**Hand-over after the visit to the school laboratory group**

They teach automated chemistry and want a kit for a benchtop dosing reactor. It doses three liquids from bottles into one stirred, weighed and probed beaker. It needs no heating and no gas supply. We expect 50 kits a year.

**Use**
- Pupils build it, take it apart again with hand tools, and program it from a browser. They must see every working part move.
- Liquids are watery: salts, and acids and bases up to 0.1 mol/l. Expect splashes.
- Each liquid flows at 50 ml/min or more. Doses of 5 to 50 ml are within 2%.
- Nothing may run into the beaker with the power off.
- Reagents touch only parts that rinse clean or are cheap to replace. A pupil changes the wearing part of a dosing line with one tool.
- The beaker works from 200 to 600 ml, stirred at 300 rpm or more and weighed within 0.5 g. It comes out without unplugging a probe.
- One switch cuts all power.

**What it must take**
- Three 250 ml GL45 bottles, 70 mm diameter, 139 mm high without caps.
- A 600 ml low-form beaker, 90 mm diameter, 97 mm at the rim, 125 mm high.
- Their probes: conductivity, 16 mm diameter; pH, 12 mm diameter and 200 mm long below its cap, with a BNC plug; temperature, 3 mm diameter and 150 mm long below its grip.
- Their 12 V adapters with a 5.5 x 2.1 mm plug. Draw at most 36 W.

**Limits**
- Bench place 800 mm wide, 450 mm deep and 650 mm high, leads included, also while the beaker is being changed.
- At most 12 kg dry, so that one teacher can carry it.

**Money**
- Schools pay about €1,200. Material, bought parts and outside work should stay under €500 a kit.

**Design reasoning**

## What the brief loads

A full beaker is 0.6 kg of liquid and 0.17 kg of glass, so the scale carries 8 N. The forces are small. Dosing, access to the beaker and keeping liquid away from electronics decide the design.

## Moving the liquid

| Option | For | Against |
|---|---|---|
| Syringe pump | accurate | 50 ml in a 29 mm barrel needs a 76 mm stroke, plus a changeover valve in the liquid |
| Gear pump | smooth, small | wetted gears; leaks at rest, so needs a shut-off valve |
| **Peristaltic pump** | only a tube is wetted; a resting roller shuts it | the tube wears and drifts |

I take three peristaltic pumps. One pump with a selector valve would carry one reagent over into the next.

The tube has a 2 mm bore and lies at 18 mm radius. A turn sweeps 3.14 mm² x 2π x 18 mm = 0.355 ml, less what the three rollers displace, about 7 mm of bore each (0.066 ml): I estimate 0.29 ml. At 200 rpm that is 58 ml/min. One of 200 motor steps is under 0.002 ml, so counted steps suffice without an encoder.

The track is a half circle and the three rollers stand 120° apart, so one always presses. They reach 18.4 mm inside a 20 mm track. The 1.6 mm gap squeezes the tube's two 1 mm walls by 20%.

## Rack left, beaker tower right

A tower behind the bottle rack would take two depths of 215 mm and hide the beaker from the front. With 120 mm of tray travel to the rear it would need 550 mm, against the 450 allowed. Side by side, the base is 600 x 275 mm.

Bottles and pumps stand at 100 mm pitch; the stepper drivers behind them are 96 mm wide at 98 mm pitch. The pump panel separates liquid in front from motors, drivers and power board behind. Computer and measuring modules sit outside the right wall, with a guard 40 mm off it in front of the computer.

## A frame pupils can see through

| Option | Verdict |
|---|---|
| Folded steel | hides the works |
| Moulded housing | an assumed €20,000 mould over 250 kits adds €80 each, a sixth of the cost aim |
| **Laser-cut clear acrylic** | no tooling; shows what lies behind it |

The walls are 8 mm, 4.1 times as stiff as 5 mm sheet ((8/5)³). Tabs locate the main panels, and 30 bought corner brackets hold captive M4 nuts. No frame joint is glued.

## Stirring over a scale

A magnetic stirrer would either stand on the scale, with its weight and its lead, or under it, where its magnet pulls on the reading. I stir from above. The motor hangs on the probe holder and never touches the beaker.

The probes' lengths set the holder's heights. The beaker's inner floor is at z 143.3 from the bench. The pH cap rests at z 357, so its tip ends 13.7 mm above the floor. The temperature grip rests on the lid at z 308, and its tip ends 14.7 mm up. A screw sets the conductivity probe at 16.7 mm. At 200 ml the liquid is at least 34 mm deep (200,000 / 5,863 mm²), so all three are wet.

The impeller is 38 mm across and 18.5 mm off the beaker's axis, leaving room for the probes. It clears the glass by 5.7 mm, or about 5 mm with the beaker shifted in its recess.

## Getting the beaker out

The lowest probe must rise 109.5 mm to clear the rim. Lowering the beaker instead would put the scale on a lifting table. I lift the holder by hand: its spine is bolted to the front gable when down, and a slotted leg, which guides the whole lift, runs through the deck behind the rear gable. A bolt through the slot ends the lift at 135 mm, and its wing nut clamps any height.

The tray then slides out 120 mm, until two screws meet the rail nuts. The beaker's weight is 35 mm in front of the rails, with 63 mm of tray still inside. The beaker alone makes the tail press up with 8 x 35 / 63 = 4.4 N. The beaker is lifted from its 5 mm recess and drawn forward.

Moving the tray with the probes down would break glass and spill acid, so the holder locks it. The leg narrows to 16 mm and runs on through a slot in the tray, down to z 18. The tray's top is at z 130.5 and the leg's corners are rounded by 2.5 mm, so its flank holds the tray up to 110 mm of lift; the lowest probe clears the rim at 109.5. That 0.5 mm doesn't cover the tolerances of glass, probe and sheet: the foot's rear corner must become square, which gives 3 mm (112.5 - 109.5), and their glass must be measured. Behind the slot a strip lengthens the tray to 120 mm of solid sheet. With the tray out, the leg lands on it and the probes stay above the rim. A tug of 50 N just before release acts 120 mm below the leg's shoulder and bends it with 18 MPa (6,000 / (8 x 16² / 6)), or about 28 at the shoulder's 2.5 mm fillet (notch factor about 1.6), against acrylic's 70.

## What turns, and with what

| Axis | Needs | Has |
|---|---|---|
| Pump | 0.2 N·m | NEMA 17 stepper, 0.4 N·m holding, direct; its own bearings carry the rotor |
| Stirrer, 400 rpm | about 0.0006 N·m (ρN²D⁵/2π, power number taken as 1) | N20 gear motor, 0.006 rated, 0.024 peak |
| Holder, tray | hand force | wing nut; rail friction |

The stirrer's coupling and pins must take the 0.024 N·m peak. Across the 7 mm shaft that is a couple of only 3.4 N.

## Pieces at 50 kits a year

| Pieces | Material | Process and what it asks |
|---|---|---|
| 43 panels, rails and plates | acrylic, 5, 8 and 10 mm | laser; flat outlines, slots with play; a few recesses and one thread added |
| Pump base, track, tube clamp | acetal | milled; track and dowel holes in one set-up |
| Roller carrier | aluminium 6061-T6 | turned; pin holes reamed |
| Rotor disc | clear polycarbonate, 5 mm | milled from sheet, whose faces stay as bought; pin holes reamed; pins bonded with epoxy; thread lock, which can crack it, stays off |
| Rollers | acetal | turned |
| Coupling | brass C360 | turned, both bores in one chucking |
| Stirrer shaft | PP | sawn rod, cross-drilled |
| Impeller, module cases and lids, switch box | PA12 | powder printed; no moulds |
| Circuit boards | FR4 | etched, components soldered |

Motors, drivers, computer, 2 kg load cell, brackets, glass, tubes and probes are bought.

## Changing a tube with one screw

The track slips onto two dowels. The tube clamp sits on two more and overlaps the track's ears, so one M2.5 screw opens the whole head. The motor and rotor stay put.

## Leads and tubes

A conduit behind the tower joins both electrical sides. Most of the holder's leads hang in tied loops on the right, and the delivery tubes arch over; all have slack for the lift. The load cell's lead is clipped to the tray, so no pull reaches its splice.

## Building and servicing

Feet go on the base, then the pre-built pump panel and tower walls, top plate with gables, rack back, electronics, tray, holder, and last bottles and tubes. The rack back comes off by five bracket screws, once the plugs of its power board are pulled. Windows in it vent the drivers and reach their terminals.

## Check against the brief

| Target | Verdict |
|---|---|
| 50 ml/min | 58 calculated; to be tested, with motor torque at 200 rpm |
| Doses within 2% | to be tested; calibrate as tubes wear |
| No flow with power off | one roller always presses; tightness to be tested |
| Replaceable wetted parts, one tool | met: tubes pull off their joiners, one screw per head |
| 200 to 600 ml | 600 ml leaves about 15 mm to the rim, so splashing is to be tested; above about 490 ml the delivery tubes begin to dip in, and an opened pump head could siphon the beaker into a bottle: they must be cut to end above z 252 |
| 300 rpm | about 400 expected; to be tested |
| Weight within 0.5 g | missed uncorrected: a 50 ml dose reads 3.3 g high (50 x 360 / 5,503); to be tested once the software corrects it |
| Beaker out, probes plugged in | met: 135 mm lift for 112.5 needed, where the leg frees the tray (130.5 - 18) |
| One switch | met: it cuts the 12 V line |
| 36 W | about 32 estimated: three drivers at 7.2 W, 10.6 W for the 5 V side; to be tested |
| 800 x 450 x 650 mm | met: about 705 with lead loops, 407 over the tray's whole travel with its strip, 590 with holder up |
| 12 kg | estimated 10.5 kg, 6.7 kg of it acrylic; thick sheet adds to that; to be weighed |
| Hand tools | met for the screwed frame; rotors, pump bases, boards and leads come ready made |
| Every working part in view | met: the rollers show through clear rotor discs. Aluminium ones would hide all but 1.5 mm of them (18 - 16.5); the track's lip still covers their outer 0.4 mm (18.4 - 18). The discs' hold on the roller pins is to be tested |
| Programmed from a browser | to be tested: the Wi-Fi computer still needs its software |
| Their bottles, beaker, probes and adapter | met for size: 72 mm shelf holes, 91.5 mm recess, probe holes of 16.4, 12.4 and 3.1 mm, BNC and 5.5 x 2.1 mm sockets. Ask the school whether the other two probes' plugs suit the M8 sockets |
| Watery liquids, splashes | to be tested; solvents would crack acrylic |
| €500 | not costed, so the parts list has to be priced; laser cutting, printed cases and counted steps serve it |

Weak spots that stay open:
- The immersed probes and shaft displace liquid, so the scale over-reads each dose by about 6.5% (360 / 5,503 mm²). Software must correct this.
- The stirrer has no speed feedback, so its speed must be measured in a full beaker.
- The tray's strip stands out 42 mm behind the base, so the kit can't be pushed right up to a wall.

design.py (build123d, millimetres) builds the pieces and their assembly, and ends with product, the parts list, where each made piece names the folder of its shop programs. Its other words: bodies: what moves as one, the first standing still; joins: how the copies of a body hold; joints: a tree, each at 0 in the pose drawn; after: joints that move first; holds_by: the pair that keeps a setting, or hand, or load; stops: copies that meet at the end of a range; cables: drawn only; order: each copy with the way it comes from, and how far; show: about six seconds of the product at work; slings: cloth or cord fast to two bodies; carries: the load of its use; yearly: how many are made in a year; spec: the ratings, loads, sizes and flows of such a product; drives: what moves each axis; tools: tool points with their payload; tolerances: datums, sizes and fits that matter, by piece. Part 1 of 3:

FILE: design.py
"""Benchtop dosing reactor: three peristaltic pumps dose from bottles into a stirred, weighed and probed beaker."""

import math

from build123d import *


RIGHT, LEFT, REAR, FRONT, UP, DOWN = (1, 0, 0), (-1, 0, 0), (0, 1, 0), (0, -1, 0), (0, 0, 1), (0, 0, -1)

# Sheet, holes and play
SHEET, THIN, PLAY = 8, 5, 0.25  # sheets are gauged before they are cut, and taken within 0.2 of their size
THIN_SLOT = 5.5  # with its play the narrowest slot that the laser cuts in the thick sheet
M25_HOLE, M3_HOLE, M4_HOLE = 2.8, 3.4, 4.5
WASHER, M3_WASHER, PCB = 0.8, 0.5, 1.6
SUNK_D, SUNK_BY = 9, 5  # the heads of the switch's screws lie in the wall, clear of the rails and the tray

# Base and feet
FOOT_D, FOOT_H, FOOT_THREAD = 19, 8, 6
BASE_HALF, BASE_FRONT, BASE_R = 300, 3, 12
BASE_REAR = 278
FEET = [(x, y) for y in (BASE_FRONT + BASE_R, BASE_REAR - BASE_R) for x in (-285, 0, 285)]
FLOOR = FOOT_H + SHEET

# Walls, by their inner faces
CHEEK_X, TOWER_LEFT, TOWER_RIGHT = -270, 67, 270
RACK_RIGHT, OUTER_X, TOWER_X = TOWER_LEFT - SHEET, TOWER_RIGHT + SHEET, (TOWER_LEFT + TOWER_RIGHT) / 2
WALL_FRONT, WALL_REAR, CEILING = 33, 248, 295
PANEL_Y, TOWER_BACK_Y, RACK_BACK_Y = 143, 218, WALL_REAR - SHEET
DECK = CEILING + SHEET
TOP_HALF, TOP_FRONT, TOP_REAR, TOP_R = 285, 136, 250, 5
CHEEK_KNEE, CHEEK_TOP_Y = 72, 139
SHELF_Z, SHELF_HOLE = 63, 72
TOWER_BACK_TOP, POST_W, POST_TOP = 120, 24, 168
SIDE_TABS, TOP_TAB = [(75, 115), (160, 190)], (195, 225)
PANEL_TABS, PANEL_SIDE_TABS = [(-230, -180), (-130, -80), (-30, 20)], [(85, 130), (180, 215)]
SHELF_TAB, BACK_TABS, BACK_SIDE_TAB = (60, 115), [(100, 135), (202, 237)], (40, 80)
SHELF_REAR_TABS = [(-175, -135), (-75, -35)]
BACK_WINDOW, BACK_NOTCH = (-240, -10, 40, 110), (40, 92, 164)  # air inlet; way for the conduit
SERVICE_WINDOW = (-240, 30, 126, 265)  # lets the motors' and drivers' heat out, and a hand or screwdriver in to their terminals
CONDUIT_D, CONDUIT_BORE, CONDUIT_Y, CONDUIT_Z, CONDUIT_OUT, CONDUIT_PITCH = 13, 10, 234.5, 106, 4, 4

# Corner bracket and its cap
BRACKET, BRACKET_WALL, GUSSET, BRACKET_HOLE, BRACKET_R = 22, 2.5, 2, 12, 0.8
COVER_T, COVER_PLAY, COVER_FIELD, PRY_AT, PRY_SLOT = 1.2, 0.1, (16, 13, 0.2), 10.5, (1.2, 8)
BEAD_L, BEAD_H, BEAD_T = 10, 0.4, 0.5
NUT_WAY, NUT_RIB, NUT_RIB_H, POCKET_H = 7.2, 1.3, 2, 2.5

# Bottles: GL45 thread, 250 ml
PUMP_PITCH = 100
PUMP_X = [-205 + k * PUMP_PITCH for k in range(3)]
BOTTLE_Y, BOTTLE_D, BOTTLE_H, BOTTLE_WALL, SHOULDER_Z, NECK_Z, GL45 = 88, 70, 139, 2.5, 74, 112, 45
CAP_D, CAP_SKIRT, CAP_H, CAP_TOP, CAP_RIBS = 51, 54, 25, 2, 40

# Tube and its fittings
TUBE_D, TUBE_BORE = 4, 2
BARB_D, BARB_L, BARB_BORE, COLLAR_D, COLLAR_H = 2.6, 7, 1.5, 6, 3
CLIP_DX, CLIP_Z, CLIP_BORE, CLIP_WALL, CLIP_W, CLIP_SCREW = 36, 199, 9.4, 1.2, 8, 10

# Pump head: x across, y up from the axis, z out of the panel
PUMP_Z, HEAD_W, HEAD_TOP, HEAD_BOTTOM, HEAD_D, HEAD_R, HEAD_EDGE, HEAD_BEVEL = 258, 54, 30.5, -26.5, 23, 5, 1.5, 3.5
SPLIT_Y, SPLIT_GAP, PLATE_T = -6, 1, 8
RECESS_D, RECESS_Z = 34, 5  # for the carrier's flange
TRACK_R, OCCLUSION, LIP_R, LIP_T = 20, 1.6, 18, 4.8  # the rollers squeeze the tube's two walls by 20%
SPIGOT_D, SPIGOT_H, PILOT_SEAT, PILOT_SEAT_H, SHAFT_HOLE = 28, 7.4, 22.05, 2.2, 10
TRACK_DOWELS, CLAMP_DOWELS = [(-21, 25), (21, 25)], [(-23.4, -18), (23.4, -18)]
DOWEL_PRESS, DOWEL_SLIP, DOWEL_SLIP_H = 2.97, 3.1, 9
TRACK_LEAD_IN, EAR_Y = 1.5, -12.5  # the track's two ears lie under the tube clamp
MOTOR_CBORE, MOTOR_CBORE_H, SPRING_WASHER = 6, 4.8, 1
CLAMP_SCREW_Y, CLAMP_CBORE, CLAMP_CBORE_H = -22.5, 4.8, 2.5
CLAMP_R, GRIP_W, FUNNEL_Y = 18.6, 3.2, -13  # the slots grip the tube's legs
DISC_D, CARRIER_Z, CARRIER_T, HUB_D, HUB_BORE, DISC_Z, EDGE = 33, 5.5, 3, 15, 5.02, 17.7, 0.4
ROLLER_D, ROLLER_W, ROLLER_BORE = 10, 9, 3.1
PIN_D, PIN_L, PIN_HOLE, PIN_SEAT, PIN_SEAT_H = 3, 16, 2.98, 3.03, 4  # pressed into the carrier, bonded into the disc
PIN_R = TRACK_R - OCCLUSION - ROLLER_D / 2
TUBE_R, TUBE_Z = TRACK_R - TUBE_D / 2, (CARRIER_Z + CARRIER_T + DISC_Z) / 2
GRIP_Z = TUBE_Z + TUBE_D / 2
OUTLET_LEG, INLET_LEG, ROTOR_POSE = 62, 41, (0, 100, 80)
ROLLER_ANGLES = (60, 180, 300)

# NEMA 17 stepper and TB6600 driver
NEMA_W, NEMA_L, NEMA_CAP, NEMA_PILOT, NEMA_PILOT_H, NEMA_PITCH, NEMA_THREAD = 42, 40, 9, 22, 2, 31, 4.8
NEMA_SHAFT, NEMA_SHAFT_L, NEMA_FLAT, NEMA_FLAT_L, NEMA_CORE = 5, 24, 2, 15, 24
NEMA_HOLES = [(x * NEMA_PITCH / 2, y * NEMA_PITCH / 2) for y in (1, -1) for x in (-1, 1)]
DRIVER_W, DRIVER_H, DRIVER_D, SINK_D, FIN_T, FINS, DRIVER_CASE_W = 96, 56, 33, 12, 1.6, 13, 86
DRIVER_X, DRIVER_Z, DRIVER_SCREWS = [-197 + k * 98 for k in range(3)], 172, [(46, -14), (-46, 14)]
TERMINAL_W, TERMINAL_H, TERMINAL_D, TERMINAL_PITCH = 62, 14, 15, 5.08  # two six-pole plugs in one block

# Rails, tray and scale
RAIL_Z, RAIL_H, RAIL_Y, RAIL_FRONT, RAIL_END, RAIL_LAYERS = [118 + k * 21 for k in range(3)], 15, (70, 202), 35, 8, 2
TRAY_Z, TRAY_FRONT, TRAY_PLAY, TRAY_R, FINGER_W, FINGER_H, FINGER_Y = RAIL_Z[0] + RAIL_H / 2, WALL_FRONT, 0.5, 20, 24, 12, 54
TRAY_PULL, TRAY_STOP_IN, DOME_AF = 120, 20, 7  # two screws hang from the tray and meet the front dome nuts, on either level
TRAY_STOPS = [(x, RAIL_Y[0] + (DOME_AF + 3) / 2 + TRAY_PULL) for x in (TOWER_LEFT + TRAY_STOP_IN, TOWER_RIGHT - TRAY_STOP_IN)]
LEAD_D, LEAD_CLIP_AT, LEAD_CLIP_SCREW = 3, (228, 200), 7  # holds the load cell's lead to the tray
VESSEL_Y, BEAKER_D, BEAKER_H, BEAKER_WALL, BEAKER_RIM, SPOUT_ANGLE = 120, 90, 125, 1.8, 97, -30
CELL_L, CELL_W, CELL_H, CELL_PAD, CELL_HOLES = 47, 12, 6, 0.5, (12.5, 20)
PLATFORM_D, PLATFORM_T, LUG_D, POST_AT = 104, 10, 15, 39
SEAT_D, SEAT_H, SEAT_LEAD_IN = 91.5, 5, 0.8  # the recess that keeps the beaker in its place, off the stirrer's axis
HEAD_SLOT, HEAD_SLOT_H = 6.4, 2.6  # sinks the load cell's screws under the beaker
POST_H = 5  # on their washers the posts end 0.5 under the platform's lugs and save the cell from overload
PLATFORM_Z = TRAY_Z + THIN + CELL_H
SEAT_Z = PLATFORM_Z + PLATFORM_T - SEAT_H
POSTS = [(x * POST_AT, y * POST_AT) for y in (-1, 1) for x in (-1, 1)]

# Gables and probe holder
GABLE_W, GABLE_TOP_W, GABLE_H, GABLE_SHOULDER, GABLE_SLOT, HOLDER_HALF = 153, 72, 75, 28, 4.6, 57
SPINE_X, SPINE_SHOULDER, SPINE_TOP, SPINE_TOP_HALF, SPINE_R, HOLDER_BRACKET_Z, LIFT = 166, 365, 405, 23, 2.5, 337, 135
SPINE_LEAD_IN = (3, 12)  # leads the holder back in behind the front gable
BRIDGE_Z, LEG_FOOT, LEG_SLOT_OVER = (380, 388), 138.5, 2  # the spine reaches over the rear gable, and its leg runs down behind it through the deck
LEG_SLOT, LEG_WASHER = THIN_SLOT + PLAY, (12, 4.3, 1)  # ISO 7093 M4
REAR_GABLE = VESSEL_Y + HOLDER_HALF + THIN
SPINE_LEG = (REAR_GABLE + PLAY, REAR_GABLE + 2 * BRACKET_HOLE - PLAY)
LOCK_FOOT, LOCK_W, LOCK_GAP = 18, 16, (3, 1.5)  # the leg's narrow end stands in the tray's slot until the probes are above the beaker's rim
LOCK_STRIP = (145, 195, 320)  # left, right and rear of the strip that stays under the leg while the tray is out
DECK_HOLE, LID_D, LID_TOP = 78, 88, DECK + THIN
LID_TABS, LID_SCREWS = [(VESSEL_Y - 24, VESSEL_Y - 14), (VESSEL_Y + 14, VESSEL_Y + 24)], (VESSEL_Y - 33, VESSEL_Y + 33)
T_SLOT_L, T_NUT_AT, T_NUT_H = 13, 4, 3.4
GUIDE_Z, GUIDE_LEFT, GUIDE_Y, GUIDE_SCREWS = 349, 130, (78, 168), (86, 160)
PROBE_AT, PROBE_D, PROBE_TIP, PROBE_TOP = (146, 112), 16, 160, 398
PH_AT, PH_D, PH_TIP, PH_CAP_D, PH_CAP_H = (149, 137), 12, 157, 15, 26
THERMO_AT, THERMO_D, THERMO_TIP, THERMO_GRIP_D, THERMO_GRIP_H = (180, 150), 3, 158, 5, 34
THERMO_HOLE = 3.1  # drilled close to the sheath: the lid alone keeps this probe off the blades and the glass
OUTLET_X, OUTLET_Y, PROBE_PLAY, OUTLET_HOLE, OUTLET_GRIP = 160, (99, 124, 149), 0.4, 5, 3.7

# Stirrer
STIRRER_X, N20_W, N20_T, N20_L, N20_GEARS, N20_Z, N20_SHAFT, N20_SHAFT_L, N20_FLAT = 187, 12, 10, 24, 9, 355, 3, 10, 1
CLAMP_X, CLAMP_HALF, MOUNT_Z, SPACER_TOP = STIRRER_X + N20_T / 2, 18, 352, 390
SADDLE_GAP, LEAD_GAP, N20_TAGS = 6, 9.6, 3.8
CLAMP_SCREWS = [(VESSEL_Y + dy, z) for z in (362, 382) for dy in (-11, 11)]
SOCKET_Z, SOCKET_X, SOCKET_TAB, RCA_D, RCA_THREAD = 395, 186, 14, 8.3, 6
COUPLING_D, COUPLING_Z, COUPLING_L, COUPLING_BORES, COUPLING_BORE_L = 14, 334, 17, (3.02, 7.1), 7.5
COUPLING_PIN_Z, COUPLING_SCREW_Z = 3.2, 13.5
SHAFT_D, SHAFT_PLAY, SHAFT_TIP, CROSS_PIN, CROSS_PIN_Z = 7, 0.2, 162, 2, 14
IMPELLER_D, IMPELLER_HUB, IMPELLER_H, IMPELLER_FLOOR, BLADE_W, BLADE_T, BLADE_PITCH = 38, 11, 25, 3, 13, 1.6, 35
GLAND_THREAD, GLAND_AF, GLAND_H, GLAND_TAIL, GLAND_NUT_H = 20, 24, 25, 11, 5  # M20 x 1.5
GLAND_BORE, GLAND_HOLE = 8, 21.4  # the gland is centred on the shaft and its cap left slack: it guides, and does not seal

# Electronics bay on the right wall
BAY_W, GUARD_Y, GUARD_Z, GUARD_STEP = 40, (45, 205), (17, 190), (72, 150)
GUARD_X = OUTER_X + BAY_W
PILLARS = [(60, 30), (190, 30), (84, 180), (190, 180)]
BAY_FLOOR_Z, BAY_FLOOR_Y, BAY_FLOOR_TABS = 21, (52, 198), [(75, 105), (150, 180)]
KNOB_PLATE_Y, KNOB_PLATE_Z, KNOB_PLATE_TAB, KNOB_AT = 50, (96, 134), (105, 125), (297, 116)
KNOB_D, KNOB_H, KNOB_GAP, KNOB_BORE, KNOB_BORE_L, KNOB_SCREW_Z, MARK_R, MARK_W, MARK_H = 22, 15, 2, 6.1, 11, 5, (5, 9), 1, 0.3
POT_SHAFT, POT_FLAT, POT_BOARD, POT_DEPTH, POT_HOLE, POT_SCREWS = 6, 1.5, 28, 9, 8, [(11, 11), (-11, -11)]
JACK_AT, JACK_THREAD, LED_AT, LED_D = (190, 112), 8, (110, 156), 5
HAND_WINDOW = (84, 170, 108, 142)  # lets two fingers in to the modules' and the knob's plugs
SWITCH_Y, SWITCH_Z, SWITCH_BOX_Y, SWITCH_CUT, SPACER_LAYERS = 49, (157, 187), (28, 64), (13.1, 19.3), 2
BOX_WALL, BOX_NUT_WAY = 4, 7.4
SWITCH_X = OUTER_X + SPACER_LAYERS * SHEET
CARD_L, CARD_W, CARD_R, CARD_REAR, CARD_Z, CARD_SPACER = 85, 56, 3, 151, 30, 11
CARD_HOLES = [(3.5 + x * 58, 3.5 + y * 49) for y in (0, 1) for x in (0, 1)]  # M2.5 on 58 x 49
HEADER_AT, HEADER_L, HEADER_W, HEADER_H = (32.5, 52.5), 50.8, 5, 2.4  # 2 x 20 pins at 2.54
# Side-entry board sockets: pitch, width beyond the outer pins, reach behind and before the pins, height
JST_PH, JST_XH, PLUG_OUT = (2, 3.9, 1.35, 6.25, 4.8), (2.5, 4.9, 2.3, 9.2, 6.1), 5
# The expansion board stands out above and behind the computer, and its sockets open over its edges: x, y, turn
SHIELD_BOARD = (-20, 65, 0, 76)
SHIELD_MODULES = [(55.5 - 13.2 * k, 70, 180) for k in range(6)]
SHIELD_DRIVERS = [(-14, 10 + 12 * k, 270) for k in range(3)]
SHIELD_SUPPLY, SHIELD_LED, SHIELD_KNOB = (-11, 46, 270), (-14, 57, 270), (59, 62, 90)
POWER_AT, POWER_W, POWER_H, POWER_SPACER = (6, 22), 50, 54, 6
POWER_HOLES = [(x, y) for y in (4, POWER_H - 4) for x in (4, POWER_W - 4)]
POWER_IN, POWER_OUT, POWER_5V, POWER_PITCH = (33, 48), (17, 48), (25, 5), 3.96  # sockets

# Measuring module: x across, y up, z from the lid to the front
MODULES, MODULE_PITCH, MODULE_Y, MODULE_Z = 6, 20.5, 45, 230
CASE_W, CASE_H, CASE_D, CASE_WALL, CASE_R, CASE_EDGE, SEAM_EDGE = 44, 70, 20, 2, 2.5, 1.5, 0.2
SEAM_Z, TONGUE_T, TONGUE_H, LID_PLAY = CASE_D / 2, 0.9, 1.5, 0.2
BOLT_AT, STRIP_H = 22, 24
MODULE_BOARD, MODULE_BOARD_Z, MODULE_HOLES = (8, 41, 2.5, 63), 4, [(35, 16), (13, 56)]
BOSS_D, PILOT_D, PILOT_H, LID_BOSS_D, LID_CBORE, LID_CBORE_H = 5, 1.8, 9, 7.4, 4.8, 2.2
PORT_X, PORT_D, PORT_THREAD, PORT_HOLE, PORT_AF, PORT_NUT_H, PORT_TAIL = CASE_W / 2, 8, 10, 10.3, 13, 2, 12  # M8 sensor socket, M10 x 0.75 in the wall
BNC_D, BNC_THREAD, BNC_AF, BNC_DEPTH = 9.6, 9.5, 12.7, 10  # BNC, 3/8-32 in the wall
PLUG_Z, PLUG_DEPTH = 3, 7
BUS_AT, PADS_AT, PAD_PITCH = (17, 6.5), (PORT_X, 49), 3.6

# Ties round the spare length of the leads
TIES, TIE_BORE, TIE_T, TIE_W, TIE_HEAD, TIE_TAIL = [(339, 43, 289), (378, 112, 223)], 9.2, 1, 2.5, 4, 8


# ---------------------------------------------------------------- Drawing aids

def at(origin, z, x=None):
    """A place with its z axis, and its x axis where that matters."""
    return Location(Plane(origin, x_dir=x, z_dir=z))


def under(x, y, z):
    """A place whose z axis points down: a screw that goes in from below."""
    return Pos(x, y, z) * Rot(180, 0, 0)


def rect(x0, x1, y0, y1, mode=Mode.ADD, r=0):
    with Locations(((x0 + x1) / 2, (y0 + y1) / 2)):
        if r:
            RectangleRounded(x1 - x0, y1 - y0, r, mode=mode)
        else:
            Rectangle(x1 - x0, y1 - y0, mode=mode)


def slot(x0, x1, y0, y1):
    """The slot for a tab of these sizes."""
    rect(x0 - PLAY / 2, x1 + PLAY / 2, y0 - PLAY / 2, y1 + PLAY / 2, Mode.SUBTRACT)


def holes(points, d):
    with Locations(*points):
        Circle(d / 2, mode=Mode.SUBTRACT)


def block(x0, x1, y0, y1, z0, z1, mode=Mode.ADD):
    with Locations(((x0 + x1) / 2, (y0 + y1) / 2, (z0 + z1) / 2)):
        Box(x1 - x0, y1 - y0, z1 - z0, mode=mode)


def rods(points, d, z0, z1, mode=Mode.ADD):
    with Locations(*[(x, y, (z0 + z1) / 2) for x, y in points]):
        Cylinder(d / 2, z1 - z0, mode=mode)


def rod(d, z0, z1, mode=Mode.ADD):
    rods([(0, 0)], d, z0, z1, mode)


def cross_hole(d, z, x0, x1):
    with Locations(((x0 + x1) / 2, 0, z)):
        Cylinder(d / 2, x1 - x0, rotation=(0, 90, 0), mode=Mode.SUBTRACT)


def polar(r, angle):
    return r * math.cos(math.radians(angle)), r * math.sin(math.radians(angle))


def half_section(*points):
    """Radius and height, to be revolved about Z."""
    with BuildSketch(Plane.XZ) as section:
        Polygon(*points, align=None)
    return section.sketch


def hexagon(flats, z, turn=0):
    with BuildSketch(Plane.XY.offset(z)) as section:
        RegularPolygon(flats / 2, 6, major_radius=False, rotation=turn)
    return section.sketch


def plan(x0, x1, y0, y1, z, r=0):
    with BuildSketch(Plane.XY.offset(z)) as section:
        rect(x0, x1, y0, y1, r=r)
    return section.sketch


def course(points):
    """Points along a tube or cable, each with its direction: the one given, or from its neighbours."""
    spots = [Vector(p[:3]) for p in points]
    ways = []
    for k, p in enumerate(points):
        chords = [(spots[i + 1] - spots[i]).normalized() for i in (k - 1, k) if 0 <= i < len(spots) - 1]
        ways.append((Vector(p[3]) if len(p) > 3 else sum(chords, Vector())).normalized())
    return list(zip(spots, ways))


def make_tube(points):
    """Silicone tube as it lies."""
    run = course(points)
    with BuildPart() as part:
        with BuildLine() as path:
            for (a, u), (b, v) in zip(run, run[1:]):
                reach = (b - a).length * (1 + (1 - u.dot(v)) / 6) / 3
                if min(u.dot((b - a).normalized()), v.dot((b - a).normalized())) > 0.99999:
                    Line(a, b)
                else:
                    Bezier(a, a + u * reach, b - v * reach, b)
        with BuildSketch(Plane(run[0][0], z_dir=run[0][1])):
            Circle(TUBE_D / 2)
            Circle(TUBE_BORE / 2, mode=Mode.SUBTRACT)
        sweep(path=path.wire())
    return part.part


# ---------------------------------------------------------------- Places

# Each panel is drawn in the product's own two coordinates, and stands on its plane.
BASE_PLANE, TOP_PLANE = Plane.XY.offset(FOOT_H), Plane.XY.offset(CEILING)
CHEEK_PLANE, LEFT_PLANE, RIGHT_PLANE, SPINE_PLANE = (Plane.YZ.offset(x) for x in (CHEEK_X - SHEET, RACK_RIGHT, TOWER_RIGHT, SPINE_X))
PANEL_PLANE, TOWER_BACK_PLANE, RACK_BACK_PLANE = (Plane.XZ.offset(-y - SHEET) for y in (PANEL_Y, TOWER_BACK_Y, RACK_BACK_Y))
GABLE_PLANES = [Plane.XZ.offset(-y) for y in (VESSEL_Y - HOLDER_HALF, REAR_GABLE)]

# Corner brackets: the middle of the corner, then the ways that the first and the second panel face.
TOWER_CORNERS = [(x, y, way) for x, way in ((TOWER_LEFT, RIGHT), (TOWER_RIGHT, LEFT)) for y in (WALL_FRONT + BRACKET / 2, TOWER_BACK_Y - BRACKET / 2)]
CORNERS = {
    "tower back": [((x, TOWER_BACK_Y + SHEET, 155), REAR, way) for x, way in ((TOWER_LEFT, RIGHT), (TOWER_RIGHT, LEFT))],
    "panel": [((CHEEK_X, PANEL_Y + SHEET, 153), REAR, RIGHT), ((RACK_RIGHT, PANEL_Y + SHEET, 240), REAR, LEFT)],
    "base": [((x, y, FLOOR), way, UP) for x, y, way in TOWER_CORNERS] + [((TOWER_X, TOWER_BACK_Y + SHEET, FLOOR), REAR, UP)],
    "cheek": [((CHEEK_X - SHEET, WALL_FRONT + BRACKET / 2, FLOOR), LEFT, UP)],
    "top": [((x, y, CEILING), way, DOWN) for x, y, way in TOWER_CORNERS + [(CHEEK_X, 179, RIGHT)] + [(x + PUMP_PITCH / 2, PANEL_Y + SHEET, REAR) for x in PUMP_X[:2]]],
    "top back": [((PUMP_X[1] + dx, RACK_BACK_Y, CEILING), DOWN, FRONT) for dx in (-122, 0, 122)],
    "side back": [((x, RACK_BACK_Y, 180), way, FRONT) for x, way in ((CHEEK_X, RIGHT), (RACK_RIGHT, LEFT))],
    "gable": [((TOWER_X + s * (GABLE_W - BRACKET) / 2, VESSEL_Y + way[1] * (HOLDER_HALF + THIN), DECK), UP, way) for way in (FRONT, REAR) for s in (-1, 1)],
    "holder": [((SPINE_X, VESSEL_Y - HOLDER_HALF, HOLDER_BRACKET_Z), LEFT, REAR)],
    "guide": [((SPINE_X, REAR_GABLE, HOLDER_BRACKET_Z), REAR, LEFT)],  # on the rear gable: the spine's leg is clamped to it at any height
    "switch": [((SWITCH_X, SWITCH_Y, z), RIGHT, way) for z, way in zip(SWITCH_Z, (DOWN, UP))],
}
BRACKETS = [(group, at(corner, a, b)) for group, some in CORNERS.items() for corner, a, b in some]
# The middle of each leg's hole, on the panel's face; z points into the bracket.
LEGS = [(f"{group} {leg}", at(corner, z, x) * Pos(BRACKET_HOLE, 0, 0)) for group, some in CORNERS.items() for corner, a, b in some for leg, z, x in ((1, a, b), (2, b, a))]
BOLTED_LEGS, GABLE_LEGS = ("holder 2", "guide 2", "switch 2"), ("gable 2", "guide 1")
BRACKET_SCREWS = [(leg, place * under(0, 0, -SHEET)) for leg, place in LEGS if leg not in (*BOLTED_LEGS, *GABLE_LEGS, "switch 1")]
GABLE_SCREWS = [(leg, place * under(0, 0, -THIN)) for leg, place in LEGS if leg in GABLE_LEGS]
HOLDER_LEGS, SWITCH_LEGS, BOX_LEGS = ([place for leg, place in LEGS if leg in names] for names in (("holder 2", "guide 2"), ["switch 1"], ["switch 2"]))
NUT_LEGS = [k for k, (leg, _) in enumerate(LEGS) if leg not in BOLTED_LEGS]
BRACKET_NUTS = [(LEGS[k][0], LEGS[k][1] * Pos(0, 0, BRACKET_WALL)) for k in NUT_LEGS]
# A bracket's open slope, which its cap closes; z points out.
SLOPE = Plane(((BRACKET + BRACKET_WALL) / 2, 0, (BRACKET + BRACKET_WALL) / 2), x_dir=(1, 0, -1), z_dir=(1, 0, 1))
COVERS = [(group, place * SLOPE.location) for group, place in BRACKETS]

PUMPS = [at((x, PANEL_Y, PUMP_Z), FRONT, RIGHT) for x in PUMP_X]
ROTORS = [pump * Rot(0, 0, angle) for pump, angle in zip(PUMPS, ROTOR_POSE)]
DOWELS = [pump * Pos(x, y) for pump in PUMPS for x, y in TRACK_DOWELS + CLAMP_DOWELS]
PINS = [rotor * Pos(*polar(PIN_R, angle)) for rotor in ROTORS for angle in ROLLER_ANGLES]
DRIVERS = [at((x, PANEL_Y + SHEET, DRIVER_Z), REAR, LEFT) for x in DRIVER_X]
CLIPS = [at((x + CLIP_DX, PANEL_Y, CLIP_Z), FRONT, RIGHT) for x in PUMP_X]
RAIL_FACES = [(TOWER_LEFT, RIGHT), (TOWER_RIGHT, LEFT)]
RAILS = [at((x, 0, z), way, REAR) * Pos(0, 0, k * SHEET) for k in range(RAIL_LAYERS) for x, way in RAIL_FACES for z in RAIL_Z]
RAIL_BOLTS = [at((x, y, z), way, REAR) for x, way in RAIL_FACES for z in RAIL_Z for y in RAIL_Y]
LEAD_CLIP = at((*LEAD_CLIP_AT, TRAY_Z + THIN), UP, REAR)
VESSEL, STIRRER = Pos(TOWER_X, VESSEL_Y), Pos(STIRRER_X, VESSEL_Y)
CASES = [at((OUTER_X + SHEET, MODULE_Y + CASE_D + k * MODULE_PITCH, MODULE_Z), FRONT, RIGHT) for k in range(MODULES)]
MODULE_BOLTS = [(MODULE_Y + CASE_D / 2 + k * MODULE_PITCH, MODULE_Z + BOLT_AT) for k in range(MODULES)]
PORTS = [case * at((PORT_X, CASE_H, SEAM_Z), REAR, RIGHT) for case in CASES]
BOARDS = [case * Pos(0, 0, MODULE_BOARD_Z) for case in CASES]
CARD = at((GUARD_X - CARD_SPACER, CARD_REAR, CARD_Z), LEFT, FRONT)
SHIELD = CARD * Pos(0, 0, PCB + CARD_SPACER)
POWER = at((POWER_AT[0], RACK_BACK_Y - POWER_SPACER, POWER_AT[1]), FRONT, RIGHT)
KNOB = at((KNOB_AT[0], KNOB_PLATE_Y, KNOB_AT[1]), FRONT, RIGHT)
SWITCH = at((SWITCH_X + 1 + BRACKET / 2, SWITCH_BOX_Y[1], sum(SWITCH_Z) / 2), FRONT, RIGHT)


def on_shield(x, y, turn):
    return SHIELD * Pos(x, y, PCB) * Rot(0, 0, turn)


BUS_SOCKETS = [board * Pos(*BUS_AT, PCB) for board in BOARDS] + [on_shield(*spot) for spot in SHIELD_MODULES]


def bracket_holes(plane):
    """The holes for all bracket legs that lie on this panel."""
    local = [(plane.to_local_coords(place.position), place.z_axis.direction.dot(plane.z_dir)) for _, place in LEGS]
    holes([(p.X, p.Y) for p, facing in local if abs(facing) > 0.9 and abs(p.Z - SHEET * (facing > 0)) < 0.01], M4_HOLE)


def seen_from_front(place, points):
    return [((place * Pos(*p)).position.X, (place * Pos(*p)).position.Z) for p in points]


def t_slot(place):
    """A slot for an M4 screw that enters a panel's edge along +y, and across it one for its nut."""
    with Locations(place):
        rect(-M4_HOLE / 2, M4_HOLE / 2, -1, T_SLOT_L, Mode.SUBTRACT)
        rect(-NUT_WAY / 2, NUT_WAY / 2, T_NUT_AT, T_NUT_AT + T_NUT_H, Mode.SUBTRACT)


# ---------------------------------------------------------------- Frame

def make_base():
    with BuildPart() as part:
        with BuildSketch():
            rect(-BASE_HALF, BASE_HALF, BASE_FRONT, BASE_REAR, r=BASE_R)
            for tab in SIDE_TABS:
                for x in (CHEEK_X - SHEET, RACK_RIGHT, TOWER_RIGHT):
                    slot(x, x + SHEET, *tab)
            for tab in PANEL_TABS:
                slot(*tab, PANEL_Y, PANEL_Y + SHEET)
            for tab in BACK_TABS:
                slot(*tab, TOWER_BACK_Y, TOWER_BACK_Y + SHEET)
            holes(FEET, M4_HOLE)
            bracket_holes(BASE_PLANE)
        extrude(amount=SHEET)
    return part.part


def make_top_plate():
    with BuildPart() as part:
        with BuildSketch() as outline:
            rect(-TOP_HALF, TOP_HALF, TOP_FRONT, TOP_REAR)
            rect(RACK_RIGHT, TOP_HALF, WALL_FRONT, TOP_REAR)
            fillet([v for v in outline.vertices() if v.X != RACK_RIGHT or v.Y != WALL_FRONT], TOP_R)
            for x in (CHEEK_X - SHEET, RACK_RIGHT, TOWER_RIGHT):
                slot(x, x + SHEET, *TOP_TAB)
            slot(TOWER_RIGHT, OUTER_X, *SIDE_TABS[0])
            for tab in PANEL_TABS:
                slot(*tab, PANEL_Y, PANEL_Y + SHEET)
            holes([(TOWER_X, VESSEL_Y)], DECK_HOLE)
            rect(SPINE_X - PLAY, SPINE_X + SHEET + PLAY, SPINE_LEG[0] - PLAY, SPINE_LEG[1] + PLAY, Mode.SUBTRACT)  # guides the spine's leg
            bracket_holes(TOP_PLANE)
        extrude(amount=SHEET)
    return part.part


def wall_tabs():
    for tab in SIDE_TABS:
        rect(*tab, FOOT_H, FLOOR)
    rect(*TOP_TAB, CEILING, DECK)


def rack_slots():
    for low, high in PANEL_SIDE_TABS:
        slot(PANEL_Y, PANEL_Y + SHEET, low - PLAY, high + PLAY)
    slot(*SHELF_TAB, SHELF_Z, SHELF_Z + THIN_SLOT)


def tower_openings():
    slot(TOWER_BACK_Y, TOWER_BACK_Y + SHEET, *BACK_SIDE_TAB)
    holes([(y, z) for y in RAIL_Y for z in RAIL_Z], M4_HOLE)
    holes([(CONDUIT_Y, CONDUIT_Z)], CONDUIT_D - PLAY)


def make_cheek():
    with BuildPart() as part:
        with BuildSketch() as outline:
            Polygon((WALL_FRONT, FLOOR), (WALL_REAR, FLOOR), (WALL_REAR, CEILING), (CHEEK_TOP_Y, CEILING), (WALL_FRONT, CHEEK_KNEE), align=None)
            fillet(outline.vertices().group_by(Axis.X)[0].sort_by(Axis.Y)[-1], BASE_R)
            wall_tabs()
            rack_slots()
            bracket_holes(CHEEK_PLANE)
        extrude(amount=SHEET)
    return part.part


def make_tower_left():
    with BuildPart() as part:
        with BuildSketch():
            rect(WALL_FRONT, WALL_REAR, FLOOR, CEILING)
            wall_tabs()
            rack_slots()
            tower_openings()
            bracket_holes(LEFT_PLANE)
        extrude(amount=SHEET)
    return part.part


def bay_openings(width):
    """What the right wall and the guard share: the slots of the floor and the knob plate, and the pillars' holes."""
    for tab in BAY_FLOOR_TABS:
        slot(*tab, BAY_FLOOR_Z, BAY_FLOOR_Z + width)
    slot(KNOB_PLATE_Y + THIN - width, KNOB_PLATE_Y + THIN, *KNOB_PLATE_TAB)
    holes(PILLARS, M3_HOLE)


SWITCH_HOLES = [(p.position.Y, p.position.Z) for p in SWITCH_LEGS]


def make_tower_right():
    with BuildPart() as part:
        with BuildSketch():
            rect(WALL_FRONT, WALL_REAR, FLOOR, CEILING)
            wall_tabs()
            rect(*SIDE_TABS[0], CEILING, DECK)
            tower_openings()
            bay_openings(THIN_SLOT)
            holes(MODULE_BOLTS + SWITCH_HOLES, M4_HOLE)
            bracket_holes(RIGHT_PLANE)
        extrude(amount=SHEET)
        rods(SWITCH_HOLES, SUNK_D, 0, SUNK_BY, Mode.SUBTRACT)
    return part.part


def make_tower_back():
    with BuildPart() as part:
        with BuildSketch():
            rect(TOWER_LEFT, TOWER_RIGHT, FLOOR, POST_TOP)
            rect(TOWER_LEFT + POST_W, TOWER_RIGHT - POST_W, TOWER_BACK_TOP, CEILING, Mode.SUBTRACT, TOP_R)
            rect(RACK_RIGHT, OUTER_X, *BACK_SIDE_TAB)
            for tab in BACK_TABS:
                rect(*tab, FOOT_H, FLOOR)
            bracket_holes(TOWER_BACK_PLANE)
        extrude(amount=SHEET)
    return part.part


def make_pump_panel():
    with BuildPart() as part:
        with BuildSketch():
            rect(CHEEK_X, RACK_RIGHT, FLOOR, CEILING)
            for tab in PANEL_TABS:
                rect(*tab, FOOT_H, DECK)
            for tab in PANEL_SIDE_TABS:
                rect(CHEEK_X - SHEET, TOWER_LEFT, *tab)
            for tab in SHELF_REAR_TABS:
                slot(*tab, SHELF_Z, SHELF_Z + THIN_SLOT)
            holes([(x, PUMP_Z) for x in PUMP_X], SPIGOT_D + 2 * PLAY)
            for pump, driver, clip in zip(PUMPS, DRIVERS, CLIPS):
                holes(seen_from_front(pump, NEMA_HOLES) + seen_from_front(driver, DRIVER_SCREWS) + seen_from_front(clip, [(0, CLIP_SCREW)]), M3_HOLE)
            bracket_holes(PANEL_PLANE)
        extrude(amount=SHEET)
    return part.part


def make_rack_back():
    with BuildPart() as part:
        with BuildSketch():
            rect(CHEEK_X + PLAY, RACK_RIGHT - PLAY, FLOOR, CEILING - PLAY)
            rect(*BACK_WINDOW, Mode.SUBTRACT, TOP_R)
            rect(BACK_NOTCH[0], TOWER_X, *BACK_NOTCH[1:], Mode.SUBTRACT, TOP_R)
            rect(*SERVICE_WINDOW, Mode.SUBTRACT, TOP_R)
            holes(seen_from_front(POWER, POWER_HOLES), M3_HOLE)
            bracket_holes(RACK_BACK_PLANE)
        extrude(amount=SHEET)
    return part.part


def make_bottle_shelf():
    with BuildPart() as part:
        with BuildSketch():
            rect(CHEEK_X + PLAY, RACK_RIGHT - PLAY, WALL_FRONT, PANEL_Y - PLAY)
            rect(CHEEK_X - SHEET, TOWER_LEFT, *SHELF_TAB)
            for tab in SHELF_REAR_TABS:
                rect(*tab, BOTTLE_Y, PANEL_Y + SHEET)
            holes([(x, BOTTLE_Y) for x in PUMP_X], SHELF_HOLE)
        extrude(amount=THIN)
    return part.part


def make_rail_strip():
    with BuildPart() as part:
        with BuildSketch():
            rect(RAIL_FRONT, RAIL_Y[1] + RAIL_END, -RAIL_H / 2, RAIL_H / 2, r=2)
            holes([(y, 0) for y in RAIL_Y], M4_HOLE)
        extrude(amount=SHEET)
    return part.part


# ---------------------------------------------------------------- Pump

def head_outline(z, y0=HEAD_BOTTOM, y1=HEAD_TOP):
    """The head's rounded square, or the part of it between two heights."""
    with BuildSketch(Plane.XY.offset(z)) as outline:
        rect(-HEAD_W / 2, HEAD_W / 2, HEAD_BOTTOM, HEAD_TOP, r=HEAD_R)
        rect(-HEAD_W, HEAD_W, y0, y1, Mode.INTERSECT)
    return outline.sketch


def side_bevels():
    """The two corners that are taken off the head's front, seen from below."""
    with BuildSketch(Plane.XZ) as section:
        Polygon((HEAD_W / 2 - HEAD_BEVEL, HEAD_D), (HEAD_W / 2, HEAD_D - HEAD_BEVEL), (HEAD_W / 2, HEAD_D), align=None)
        mirror(about=Plane.YZ)
    return section.sketch


def make_pump_base():
    """Its spigot passes the panel and takes the motor's pilot; its dowels set the track true to the shaft. Its face and the track's lip keep the tube under the rollers."""
    with BuildPart() as part:
        extrude(head_outline(0), PLATE_T)
        rod(SPIGOT_D, -SPIGOT_H, 0)
        rod(PILOT_SEAT, -SPIGOT_H, PILOT_SEAT_H - SPIGOT_H, Mode.SUBTRACT)  # NEMA 17 pilot
        rod(RECESS_D, RECESS_Z, PLATE_T, Mode.SUBTRACT)
        rod(SHAFT_HOLE, -SPIGOT_H, PLATE_T, Mode.SUBTRACT)
        rods(NEMA_HOLES, M3_HOLE, 0, PLATE_T, Mode.SUBTRACT)
        rods(NEMA_HOLES, MOTOR_CBORE, PLATE_T - MOTOR_CBORE_H, PLATE_T, Mode.SUBTRACT)
        rods(TRACK_DOWELS + CLAMP_DOWELS, DOWEL_PRESS, 0, PLATE_T, Mode.SUBTRACT)
        rods([(0, CLAMP_SCREW_Y)], 2.5, 0, PLATE_T, Mode.SUBTRACT)  # M2.5
        chamfer(part.faces().sort_by(Axis.Z)[0].edges().sort_by(SortBy.RADIUS)[:2], EDGE)
    return part.part


def make_pump_track():
    """It slips onto two dowels, which carry the rollers' push, and the tube clamp holds it down by its ears: the one front screw opens the whole head."""
    with BuildPart() as part:
        extrude(head_outline(PLATE_T, y0=SPLIT_Y), HEAD_D - PLATE_T)
        fillet([e for e in part.faces().sort_by(Axis.Z)[-1].edges() if e.center().Y > SPLIT_Y + 1], HEAD_EDGE)
        extrude(side_bevels(), HEAD_W, both=True, mode=Mode.SUBTRACT)
        block(-HEAD_W / 2, HEAD_W / 2, EAR_Y, SPLIT_Y, PLATE_T, GRIP_Z)
        rod(2 * TRACK_R, PLATE_T, HEAD_D - LIP_T, Mode.SUBTRACT)
        block(-TRACK_R, TRACK_R, EAR_Y, 0, PLATE_T, HEAD_D - LIP_T, Mode.SUBTRACT)
        rod(2 * LIP_R, PLATE_T, HEAD_D, Mode.SUBTRACT)
        chamfer([e for e in part.faces().sort_by(Axis.Z)[0].edges() if max(abs(e.center().X), e.center().Y) < TRACK_R + 1], TRACK_LEAD_IN)
        rods(TRACK_DOWELS, DOWEL_SLIP, PLATE_T, PLATE_T + DOWEL_SLIP_H, Mode.SUBTRACT)
    return part.part


def make_tube_clamp():
    top = SPLIT_Y - SPLIT_GAP
    with BuildPart() as part:
        extrude(head_outline(PLATE_T, y1=top), HEAD_D - PLATE_T)
        fillet([e for e in part.faces().sort_by(Axis.Z)[-1].edges() if e.center().Y < top - 1], HEAD_EDGE)
        extrude(side_bevels(), HEAD_W, both=True, mode=Mode.SUBTRACT)
        rod(2 * CLAMP_R, PLATE_T, HEAD_D, Mode.SUBTRACT)
        for x in (-TUBE_R, TUBE_R):
            block(x - GRIP_W / 2, x + GRIP_W / 2, HEAD_BOTTOM, top, PLATE_T, GRIP_Z, Mode.SUBTRACT)
        block(-HEAD_W / 2, HEAD_W / 2, FUNNEL_Y, top, PLATE_T, GRIP_Z, Mode.SUBTRACT)  # the step over the track's ears
        rods(CLAMP_DOWELS, DOWEL_SLIP, PLATE_T, PLATE_T + DOWEL_SLIP_H, Mode.SUBTRACT)
        rods([(0, CLAMP_SCREW_Y)], M25_HOLE, PLATE_T, HEAD_D, Mode.SUBTRACT)
        rods([(0, CLAMP_SCREW_Y)], CLAMP_CBORE, HEAD_D - CLAMP_CBORE_H, HEAD_D, Mode.SUBTRACT)
    return part.part


PIN_HOLES = [polar(PIN_R, angle) for angle in ROLLER_ANGLES]
CARRIER_L, DISC_T = DISC_Z - CARRIER_Z, THIN  # the disc is clear sheet, and keeps its faces


def make_roller_carrier():
    bore, hub, rim = HUB_BORE / 2, HUB_D / 2, DISC_D / 2
    with BuildPart() as part:
        revolve(half_section((bore + EDGE, 0), (rim - EDGE, 0), (rim, EDGE), (rim, CARRIER_T), (hub, CARRIER_T), (hub, CARRIER_L - EDGE),
                             (hub - EDGE, CARRIER_L), (bore, CARRIER_L), (bore, EDGE)), Axis.Z)
        rods(PIN_HOLES, PIN_HOLE, 0, CARRIER_T, Mode.SUBTRACT)
        cross_hole(3, TUBE_Z - CARRIER_Z, 0, hub)  # M3 set screw, on the shaft's flat
    return part.part


def make_rotor_disc():
    with BuildPart() as part:
        rod(DISC_D, 0, DISC_T)
        chamfer(part.edges().filter_by(GeomType.CIRCLE), EDGE)
        rods(PIN_HOLES, PIN_SEAT, 0, PIN_SEAT_H, Mode.SUBTRACT)
    return part.part


def make_roller():
    with BuildPart() as part:
        rod(ROLLER_D, 0, ROLLER_W)
        chamfer(part.edges().filter_by(GeomType.CIRCLE), EDGE)
        rod(ROLLER_BORE, 0, ROLLER_W, Mode.SUBTRACT)
    return part.part


# ---------------------------------------------------------------- Tray and scale

def make_tray():
    half = (TOWER_RIGHT - TOWER_LEFT) / 2 - TRAY_PLAY
    with BuildPart() as part:
        with BuildSketch() as outline:
            rect(-half, half, TRAY_FRONT - VESSEL_Y, TOWER_BACK_Y - VESSEL_Y)
            rect(LOCK_STRIP[0] - TOWER_X, LOCK_STRIP[1] - TOWER_X, 0, LOCK_STRIP[2] - VESSEL_Y)
            fillet(outline.vertices().group_by(Axis.Y)[1], TRAY_R)
            for end in (0, -1):
                fillet(outline.vertices().group_by(Axis.Y)[end], TOP_R)
            rect(SPINE_X - LOCK_GAP[0] - TOWER_X, SPINE_X + SHEET + LOCK_GAP[0] - TOWER_X,
                 SPINE_LEG[0] - LOCK_GAP[1] - VESSEL_Y, SPINE_LEG[0] + LOCK_W + LOCK_GAP[1] - VESSEL_Y, Mode.SUBTRACT, 2)  # the holder's lock
            with Locations((0, FINGER_Y - VESSEL_Y)):
                SlotOverall(FINGER_W, FINGER_H, mode=Mode.SUBTRACT)
            holes(POSTS + [(x, 0) for x in CELL_HOLES], M3_HOLE)
            holes([(x - TOWER_X, y - VESSEL_Y) for x, y in TRAY_STOPS + [(LEAD_CLIP_AT[0] - LEAD_CLIP_SCREW, LEAD_CLIP_AT[1])]], M3_HOLE)
        extrude(amount=THIN)
    return part.part


def make_platform():
    """It lies on the load cell alone, and the beaker stands in its recess."""
    with BuildPart() as part:
        with BuildSketch():
            Circle(PLATFORM_D / 2)
            with Locations(*POSTS):
                Circle(LUG_D / 2)
            holes([(-x, 0) for x in CELL_HOLES], M3_HOLE)
        extrude(amount=PLATFORM_T)
        rod(SEAT_D, PLATFORM_T - SEAT_H, PLATFORM_T, Mode.SUBTRACT)
        chamfer(part.faces().sort_by(Axis.Z)[-1].inner_wires()[0].edges(), SEAT_LEAD_IN)
        with BuildSketch(Plane.XY.offset(PLATFORM_T - SEAT_H)):
            with Locations((-sum(CELL_HOLES) / 2, 0)):
                SlotCenterToCenter(CELL_HOLES[1] - CELL_HOLES[0], HEAD_SLOT)
        extrude(amount=-HEAD_SLOT_H, mode=Mode.SUBTRACT)
    return part.part


# ---------------------------------------------------------------- Probe holder and stirrer

def make_gable():
    half, top, slot_x = GABLE_W / 2, GABLE_TOP_W / 2, SPINE_X - BRACKET_HOLE - TOWER_X
    with BuildPart() as part:
        with BuildSketch() as outline:
            Polygon((-half, 0), (half, 0), (half, GABLE_SHOULDER), (top, GABLE_H), (-top, GABLE_H), (-half, GABLE_SHOULDER), align=None)
            rect(slot_x - GABLE_SLOT / 2, slot_x + GABLE_SLOT / 2, HOLDER_BRACKET_Z - DECK, GABLE_H, Mode.SUBTRACT)
            fillet(outline.vertices().group_by(Axis.Y)[-1], 3)
            holes([(slot_x, HOLDER_BRACKET_Z - DECK)], GABLE_SLOT)
            holes([(s * (half - BRACKET / 2), BRACKET_HOLE) for s in (-1, 1)], M4_HOLE)
        extrude(amount=THIN)
    return part.part


def socket_slot(width):
    slot(VESSEL_Y - SOCKET_TAB / 2, VESSEL_Y + SOCKET_TAB / 2, SOCKET_Z, SOCKET_Z + width)


def make_spine():
    """The leg keeps the holder upright over its whole lift, and its slot ends that lift. Its narrow end locks the tray while the probes are below the beaker's rim. On the upper level the tray meets the leg's shoulder before the beaker meets a probe."""
    front, rear = VESSEL_Y - HOLDER_HALF + PLAY / 2, VESSEL_Y + HOLDER_HALF - 2 * PLAY
    (leg_front, leg_rear), (arch, back) = SPINE_LEG, BRIDGE_Z
    slot_top, slot_bottom = HOLDER_BRACKET_Z + LEG_SLOT_OVER, HOLDER_BRACKET_Z - LIFT + (LEG_SLOT - 4) / 2
    with BuildPart() as part:
        with BuildSketch() as outline:
            Polygon((front + SPINE_LEAD_IN[0], LID_TOP), (rear, LID_TOP), (rear, arch), (leg_front, arch),
                    (leg_front, LOCK_FOOT), (leg_front + LOCK_W, LOCK_FOOT), (leg_front + LOCK_W, LEG_FOOT), (leg_rear, LEG_FOOT), (leg_rear, back),
                    (VESSEL_Y + SPINE_TOP_HALF, SPINE_TOP), (VESSEL_Y - SPINE_TOP_HALF, SPINE_TOP), (front, SPINE_SHOULDER), (front, LID_TOP + SPINE_LEAD_IN[1]), align=None)
            fillet(outline.vertices(), SPINE_R)
            with Locations((sum(SPINE_LEG) / 2, (slot_top + slot_bottom) / 2)):
                SlotCenterToCenter(slot_top - slot_bottom, LEG_SLOT, rotation=90, mode=Mode.SUBTRACT)
            for tab in LID_TABS:
                rect(*tab, DECK + PLAY, LID_TOP)
            for y in LID_SCREWS:
                t_slot(Pos(y, LID_TOP))
            socket_slot(THIN_SLOT)
            holes(CLAMP_SCREWS, M3_HOLE)
            holes([(y, GUIDE_Z + SHEET / 2) for y in GUIDE_SCREWS], M4_HOLE)
            bracket_holes(SPINE_PLANE)
        extrude(amount=SHEET)
    return part.part


def probe_holes():
    holes([PROBE_AT], PROBE_D + PROBE_PLAY)
    holes([PH_AT], PH_D + PROBE_PLAY)


def make_vessel_lid():
    with BuildPart() as part:
        with BuildSketch():
            with Locations((TOWER_X, VESSEL_Y)):
                Circle(LID_D / 2)
            for tab in LID_TABS:
                slot(SPINE_X, SPINE_X + SHEET, *tab)
            holes([(SPINE_X + SHEET / 2, y) for y in LID_SCREWS], M4_HOLE)
            probe_holes()
            holes([(OUTLET_X, y) for y in OUTLET_Y], OUTLET_HOLE)
            holes([THERMO_AT], THERMO_HOLE)
            holes([(STIRRER_X, VESSEL_Y)], GLAND_HOLE)
        extrude(amount=THIN)
    return part.part


def make_probe_guide():
    with BuildPart() as part:
        with BuildSketch() as outline:
            rect(GUIDE_LEFT, SPINE_X, *GUIDE_Y)
            fillet(outline.vertices().group_by(Axis.X)[0], BASE_R)
            for y in GUIDE_SCREWS:
                t_slot(Pos(SPINE_X, y) * Rot(0, 0, 90))
            probe_holes()
            holes([(OUTLET_X, y) for y in OUTLET_Y], OUTLET_GRIP)
        extrude(amount=SHEET)
        with Locations((0, PROBE_AT[1])):
            cross_hole(3, SHEET / 2, GUIDE_LEFT, PROBE_AT[0])  # M3, sets the probe's depth
    return part.part


def make_motor_spacer():
    with BuildPart() as part:
        with BuildSketch():
            rect(VESSEL_Y - CLAMP_HALF, VESSEL_Y + CLAMP_HALF, MOUNT_Z, SPACER_TOP, r=2)
            holes(CLAMP_SCREWS, M3_HOLE)
        extrude(amount=SHEET)
    return part.part


def make_motor_saddle():
    """Four of them, face to face in two layers, shut the motor in; the shaft and the leads pass between them. x = 0 is the motor's axis."""
    with BuildPart() as part:
        with BuildSketch():
            rect(SADDLE_GAP / 2, CLAMP_HALF, MOUNT_Z, SPACER_TOP, r=1)
            slot(-N20_W / 2, N20_W / 2, N20_Z, N20_Z + N20_L)
            rect(0, LEAD_GAP / 2, N20_Z, SPACER_TOP, Mode.SUBTRACT)
            holes([(y - VESSEL_Y, z) for y, z in CLAMP_SCREWS if y > VESSEL_Y], M3_HOLE)
        extrude(amount=THIN)
    return part.part


def make_motor_clamp():
    with BuildPart() as part:
        with BuildSketch():
            rect(VESSEL_Y - CLAMP_HALF, VESSEL_Y + CLAMP_HALF, MOUNT_Z, SPINE_TOP, r=3)
            holes(CLAMP_SCREWS, M3_HOLE)
            socket_slot(THIN)
        extrude(amount=THIN)
    return part.part


def make_socket_plate():
    with BuildPart() as part:
        with BuildSketch():
            rect(SPINE_X + SHEET, CLAMP_X, VESSEL_Y - SOCKET_TAB, VESSEL_Y + SOCKET_TAB)
            rect(SPINE_X, CLAMP_X + THIN, VESSEL_Y - SOCKET_TAB / 2, VESSEL_Y + SOCKET_TAB / 2)
            holes([(SOCKET_X, VESSEL_Y)], RCA_THREAD + PLAY)
        extrude(amount=THIN)
    return part.part


def make_coupling():
    with BuildPart() as part:
        rod(COUPLING_D, 0, COUPLING_L)
        chamfer(part.edges().filter_by(GeomType.CIRCLE), EDGE)
        rod(COUPLING_BORES[0], 0, COUPLING_L, Mode.SUBTRACT)
        rod(COUPLING_BORES[1], 0, COUPLING_BORE_L, Mode.SUBTRACT)
        cross_hole(CROSS_PIN, COUPLING_PIN_Z, -COUPLING_D, COUPLING_D)
        cross_hole(3, COUPLING_SCREW_Z, 0, COUPLING_D)  # M3 set screw, on the motor shaft's flat
    return part.part


SHAFT_L = COUPLING_Z + COUPLING_BORE_L - SHAFT_TIP
SHAFT_PINS = (CROSS_PIN_Z, COUPLING_Z + COUPLING_PIN_Z - SHAFT_TIP)


def make_stirrer_shaft():
    with BuildPart() as part:
        rod(SHAFT_D, 0, SHAFT_L)
        for z in SHAFT_PINS:
            cross_hole(CROSS_PIN, z, -SHAFT_D, SHAFT_D)
    return part.part

def make_impeller():
    """Two pitched blades; z = 0 is the floor of the bore."""
    with BuildPart() as part:
        rod(IMPELLER_HUB, -IMPELLER_FLOOR, IMPELLER_H - IMPELLER_FLOOR)
        fillet(part.edges().filter_by(GeomType.CIRCLE), 0.8)
        for turn in (0, 180):
            with BuildSketch(Plane(Rot(0, 0, turn) * Pos(0, 0, 2) * Rot(BLADE_PITCH, 0, 0))):
                with Locations((IMPELLER_D / 4 + 1, 0)):
                    Ellipse(IMPELLER_D / 4 - 1, BLADE_W / 2)
            extrude(amount=BLADE_T / 2, both=True)
        rod(SHAFT_D + SHAFT_PLAY, 0, IMPELLER_H, Mode.SUBTRACT)
        cross_hole(CROSS_PIN + SHAFT_PLAY, CROSS_PIN_Z, -IMPELLER_HUB, IMPELLER_HUB)
    return part.part


# ---------------------------------------------------------------- Electronics bay

def make_guard():
    (front, rear), (low, high), (step_y, step_z) = GUARD_Y, GUARD_Z, GUARD_STEP
    with BuildPart() as part:
        with BuildSketch() as outline:
            Polygon((front, low), (rear, low), (rear, high), (step_y, high), (step_y, step_z), (front, step_z), align=None)
            fillet(outline.vertices(), 3)
            bay_openings(THIN)
            holes([(CARD_REAR - x, CARD_Z + y) for x, y in CARD_HOLES], M25_HOLE)
            rect(*HAND_WINDOW, Mode.SUBTRACT, TOP_R)
            holes([JACK_AT], JACK_THREAD + PLAY)
            holes([LED_AT], LED_D + PLAY)
        extrude(amount=THIN)
    return part.part


def make_bay_floor():
    with BuildPart() as part:
        with BuildSketch():
            rect(OUTER_X + PLAY / 2, GUARD_X - PLAY / 2, *BAY_FLOOR_Y)
            for tab in BAY_FLOOR_TABS:
                rect(OUTER_X - THIN, GUARD_X + THIN, *tab)
        extrude(amount=THIN)
    return part.part


def make_knob_plate():
    with BuildPart() as part:
        with BuildSketch():
            rect(OUTER_X + PLAY / 2, GUARD_X - PLAY / 2, *KNOB_PLATE_Z)
            rect(OUTER_X - THIN, GUARD_X + THIN, *KNOB_PLATE_TAB)
            holes([KNOB_AT], POT_HOLE)
            holes(seen_from_front(KNOB, POT_SCREWS), M3_HOLE)
        extrude(amount=THIN)
    return part.part


def make_switch_spacer():
    with BuildPart() as part:
        with BuildSketch():
            RectangleRounded(BRACKET - 2, BRACKET, 2)
            holes([(0, 0)], M4_HOLE)
        extrude(amount=SHEET)
    return part.part


SWITCH_BOX_L, SWITCH_BOX_H = SWITCH_BOX_Y[1] - SWITCH_BOX_Y[0], SWITCH_Z[1] - SWITCH_Z[0]


def make_switch_box():
    """A thick-walled tube, open at the rear for the wires, screwed between two brackets; its two nuts slide into channels."""
    inner, screw = SWITCH_BOX_H / 2 - BOX_WALL, SWITCH_BOX_Y[1] - SWITCH_Y
    with BuildPart() as part:
        extrude(plan(-BRACKET / 2, BRACKET / 2, -SWITCH_BOX_H / 2, SWITCH_BOX_H / 2, 0, r=1.5), SWITCH_BOX_L)
        block(-BRACKET / 2 + GUSSET, BRACKET / 2 - GUSSET, -inner, inner, 0, SWITCH_BOX_L - 2, Mode.SUBTRACT)
        block(-SWITCH_CUT[0] / 2, SWITCH_CUT[0] / 2, -SWITCH_CUT[1] / 2, SWITCH_CUT[1] / 2, SWITCH_BOX_L - 2, SWITCH_BOX_L, Mode.SUBTRACT)  # 21 x 15 rocker
        for y in (-inner, inner - NUT_RIB_H):
            block(-BRACKET / 2 + GUSSET, BRACKET / 2 - GUSSET, y, y + NUT_RIB_H, 0, screw + 6)
            block(-BOX_NUT_WAY / 2, BOX_NUT_WAY / 2, y, y + NUT_RIB_H, 0, screw + 4.3, Mode.SUBTRACT)
        with Locations((0, 0, screw)):
            Cylinder(M4_HOLE / 2, SWITCH_BOX_H, rotation=(90, 0, 0), mode=Mode.SUBTRACT)
    return part.part


def make_module_strip():
    with BuildPart() as part:
        with BuildSketch():
            rect(MODULE_Y, MODULE_BOLTS[-1][0] + CASE_D / 2, MODULE_Z + BOLT_AT - STRIP_H / 2, MODULE_Z + BOLT_AT + STRIP_H / 2, r=2)
            holes(MODULE_BOLTS, M4_HOLE)
        extrude(amount=SHEET)
    return part.part


def case_plan(inset, z):
    return plan(inset, CASE_W - inset, inset, CASE_H - inset, z, max(CASE_R - inset, 0.5))


def case_half(outer):
    """An open shell from its outer face to the seam, with the ribs that keep the bolt's head and the socket from turning."""
    inward = 1 if outer < SEAM_Z else -1
    floor = outer + inward * CASE_WALL
    with BuildPart() as part:
        extrude(case_plan(0, outer), SEAM_Z - outer)
        fillet(part.edges().filter_by_position(Axis.Z, outer, outer), CASE_EDGE)
        chamfer(part.edges().filter_by_position(Axis.Z, SEAM_Z, SEAM_Z), SEAM_EDGE)
        extrude(case_plan(CASE_WALL, floor), SEAM_Z - floor, mode=Mode.SUBTRACT)
        for y in (BOLT_AT - NUT_WAY / 2 - NUT_RIB, BOLT_AT + NUT_WAY / 2):
            extrude(plan(CASE_WALL, CASE_WALL + 3, y, y + NUT_RIB, floor), SEAM_Z - floor)
        extrude(plan(PORT_X - 4, PORT_X + 4, CASE_H - CASE_WALL - 3, CASE_H - CASE_WALL, floor), SEAM_Z - inward * (PORT_AF / 2 + LID_PLAY) - floor)
    return part.part
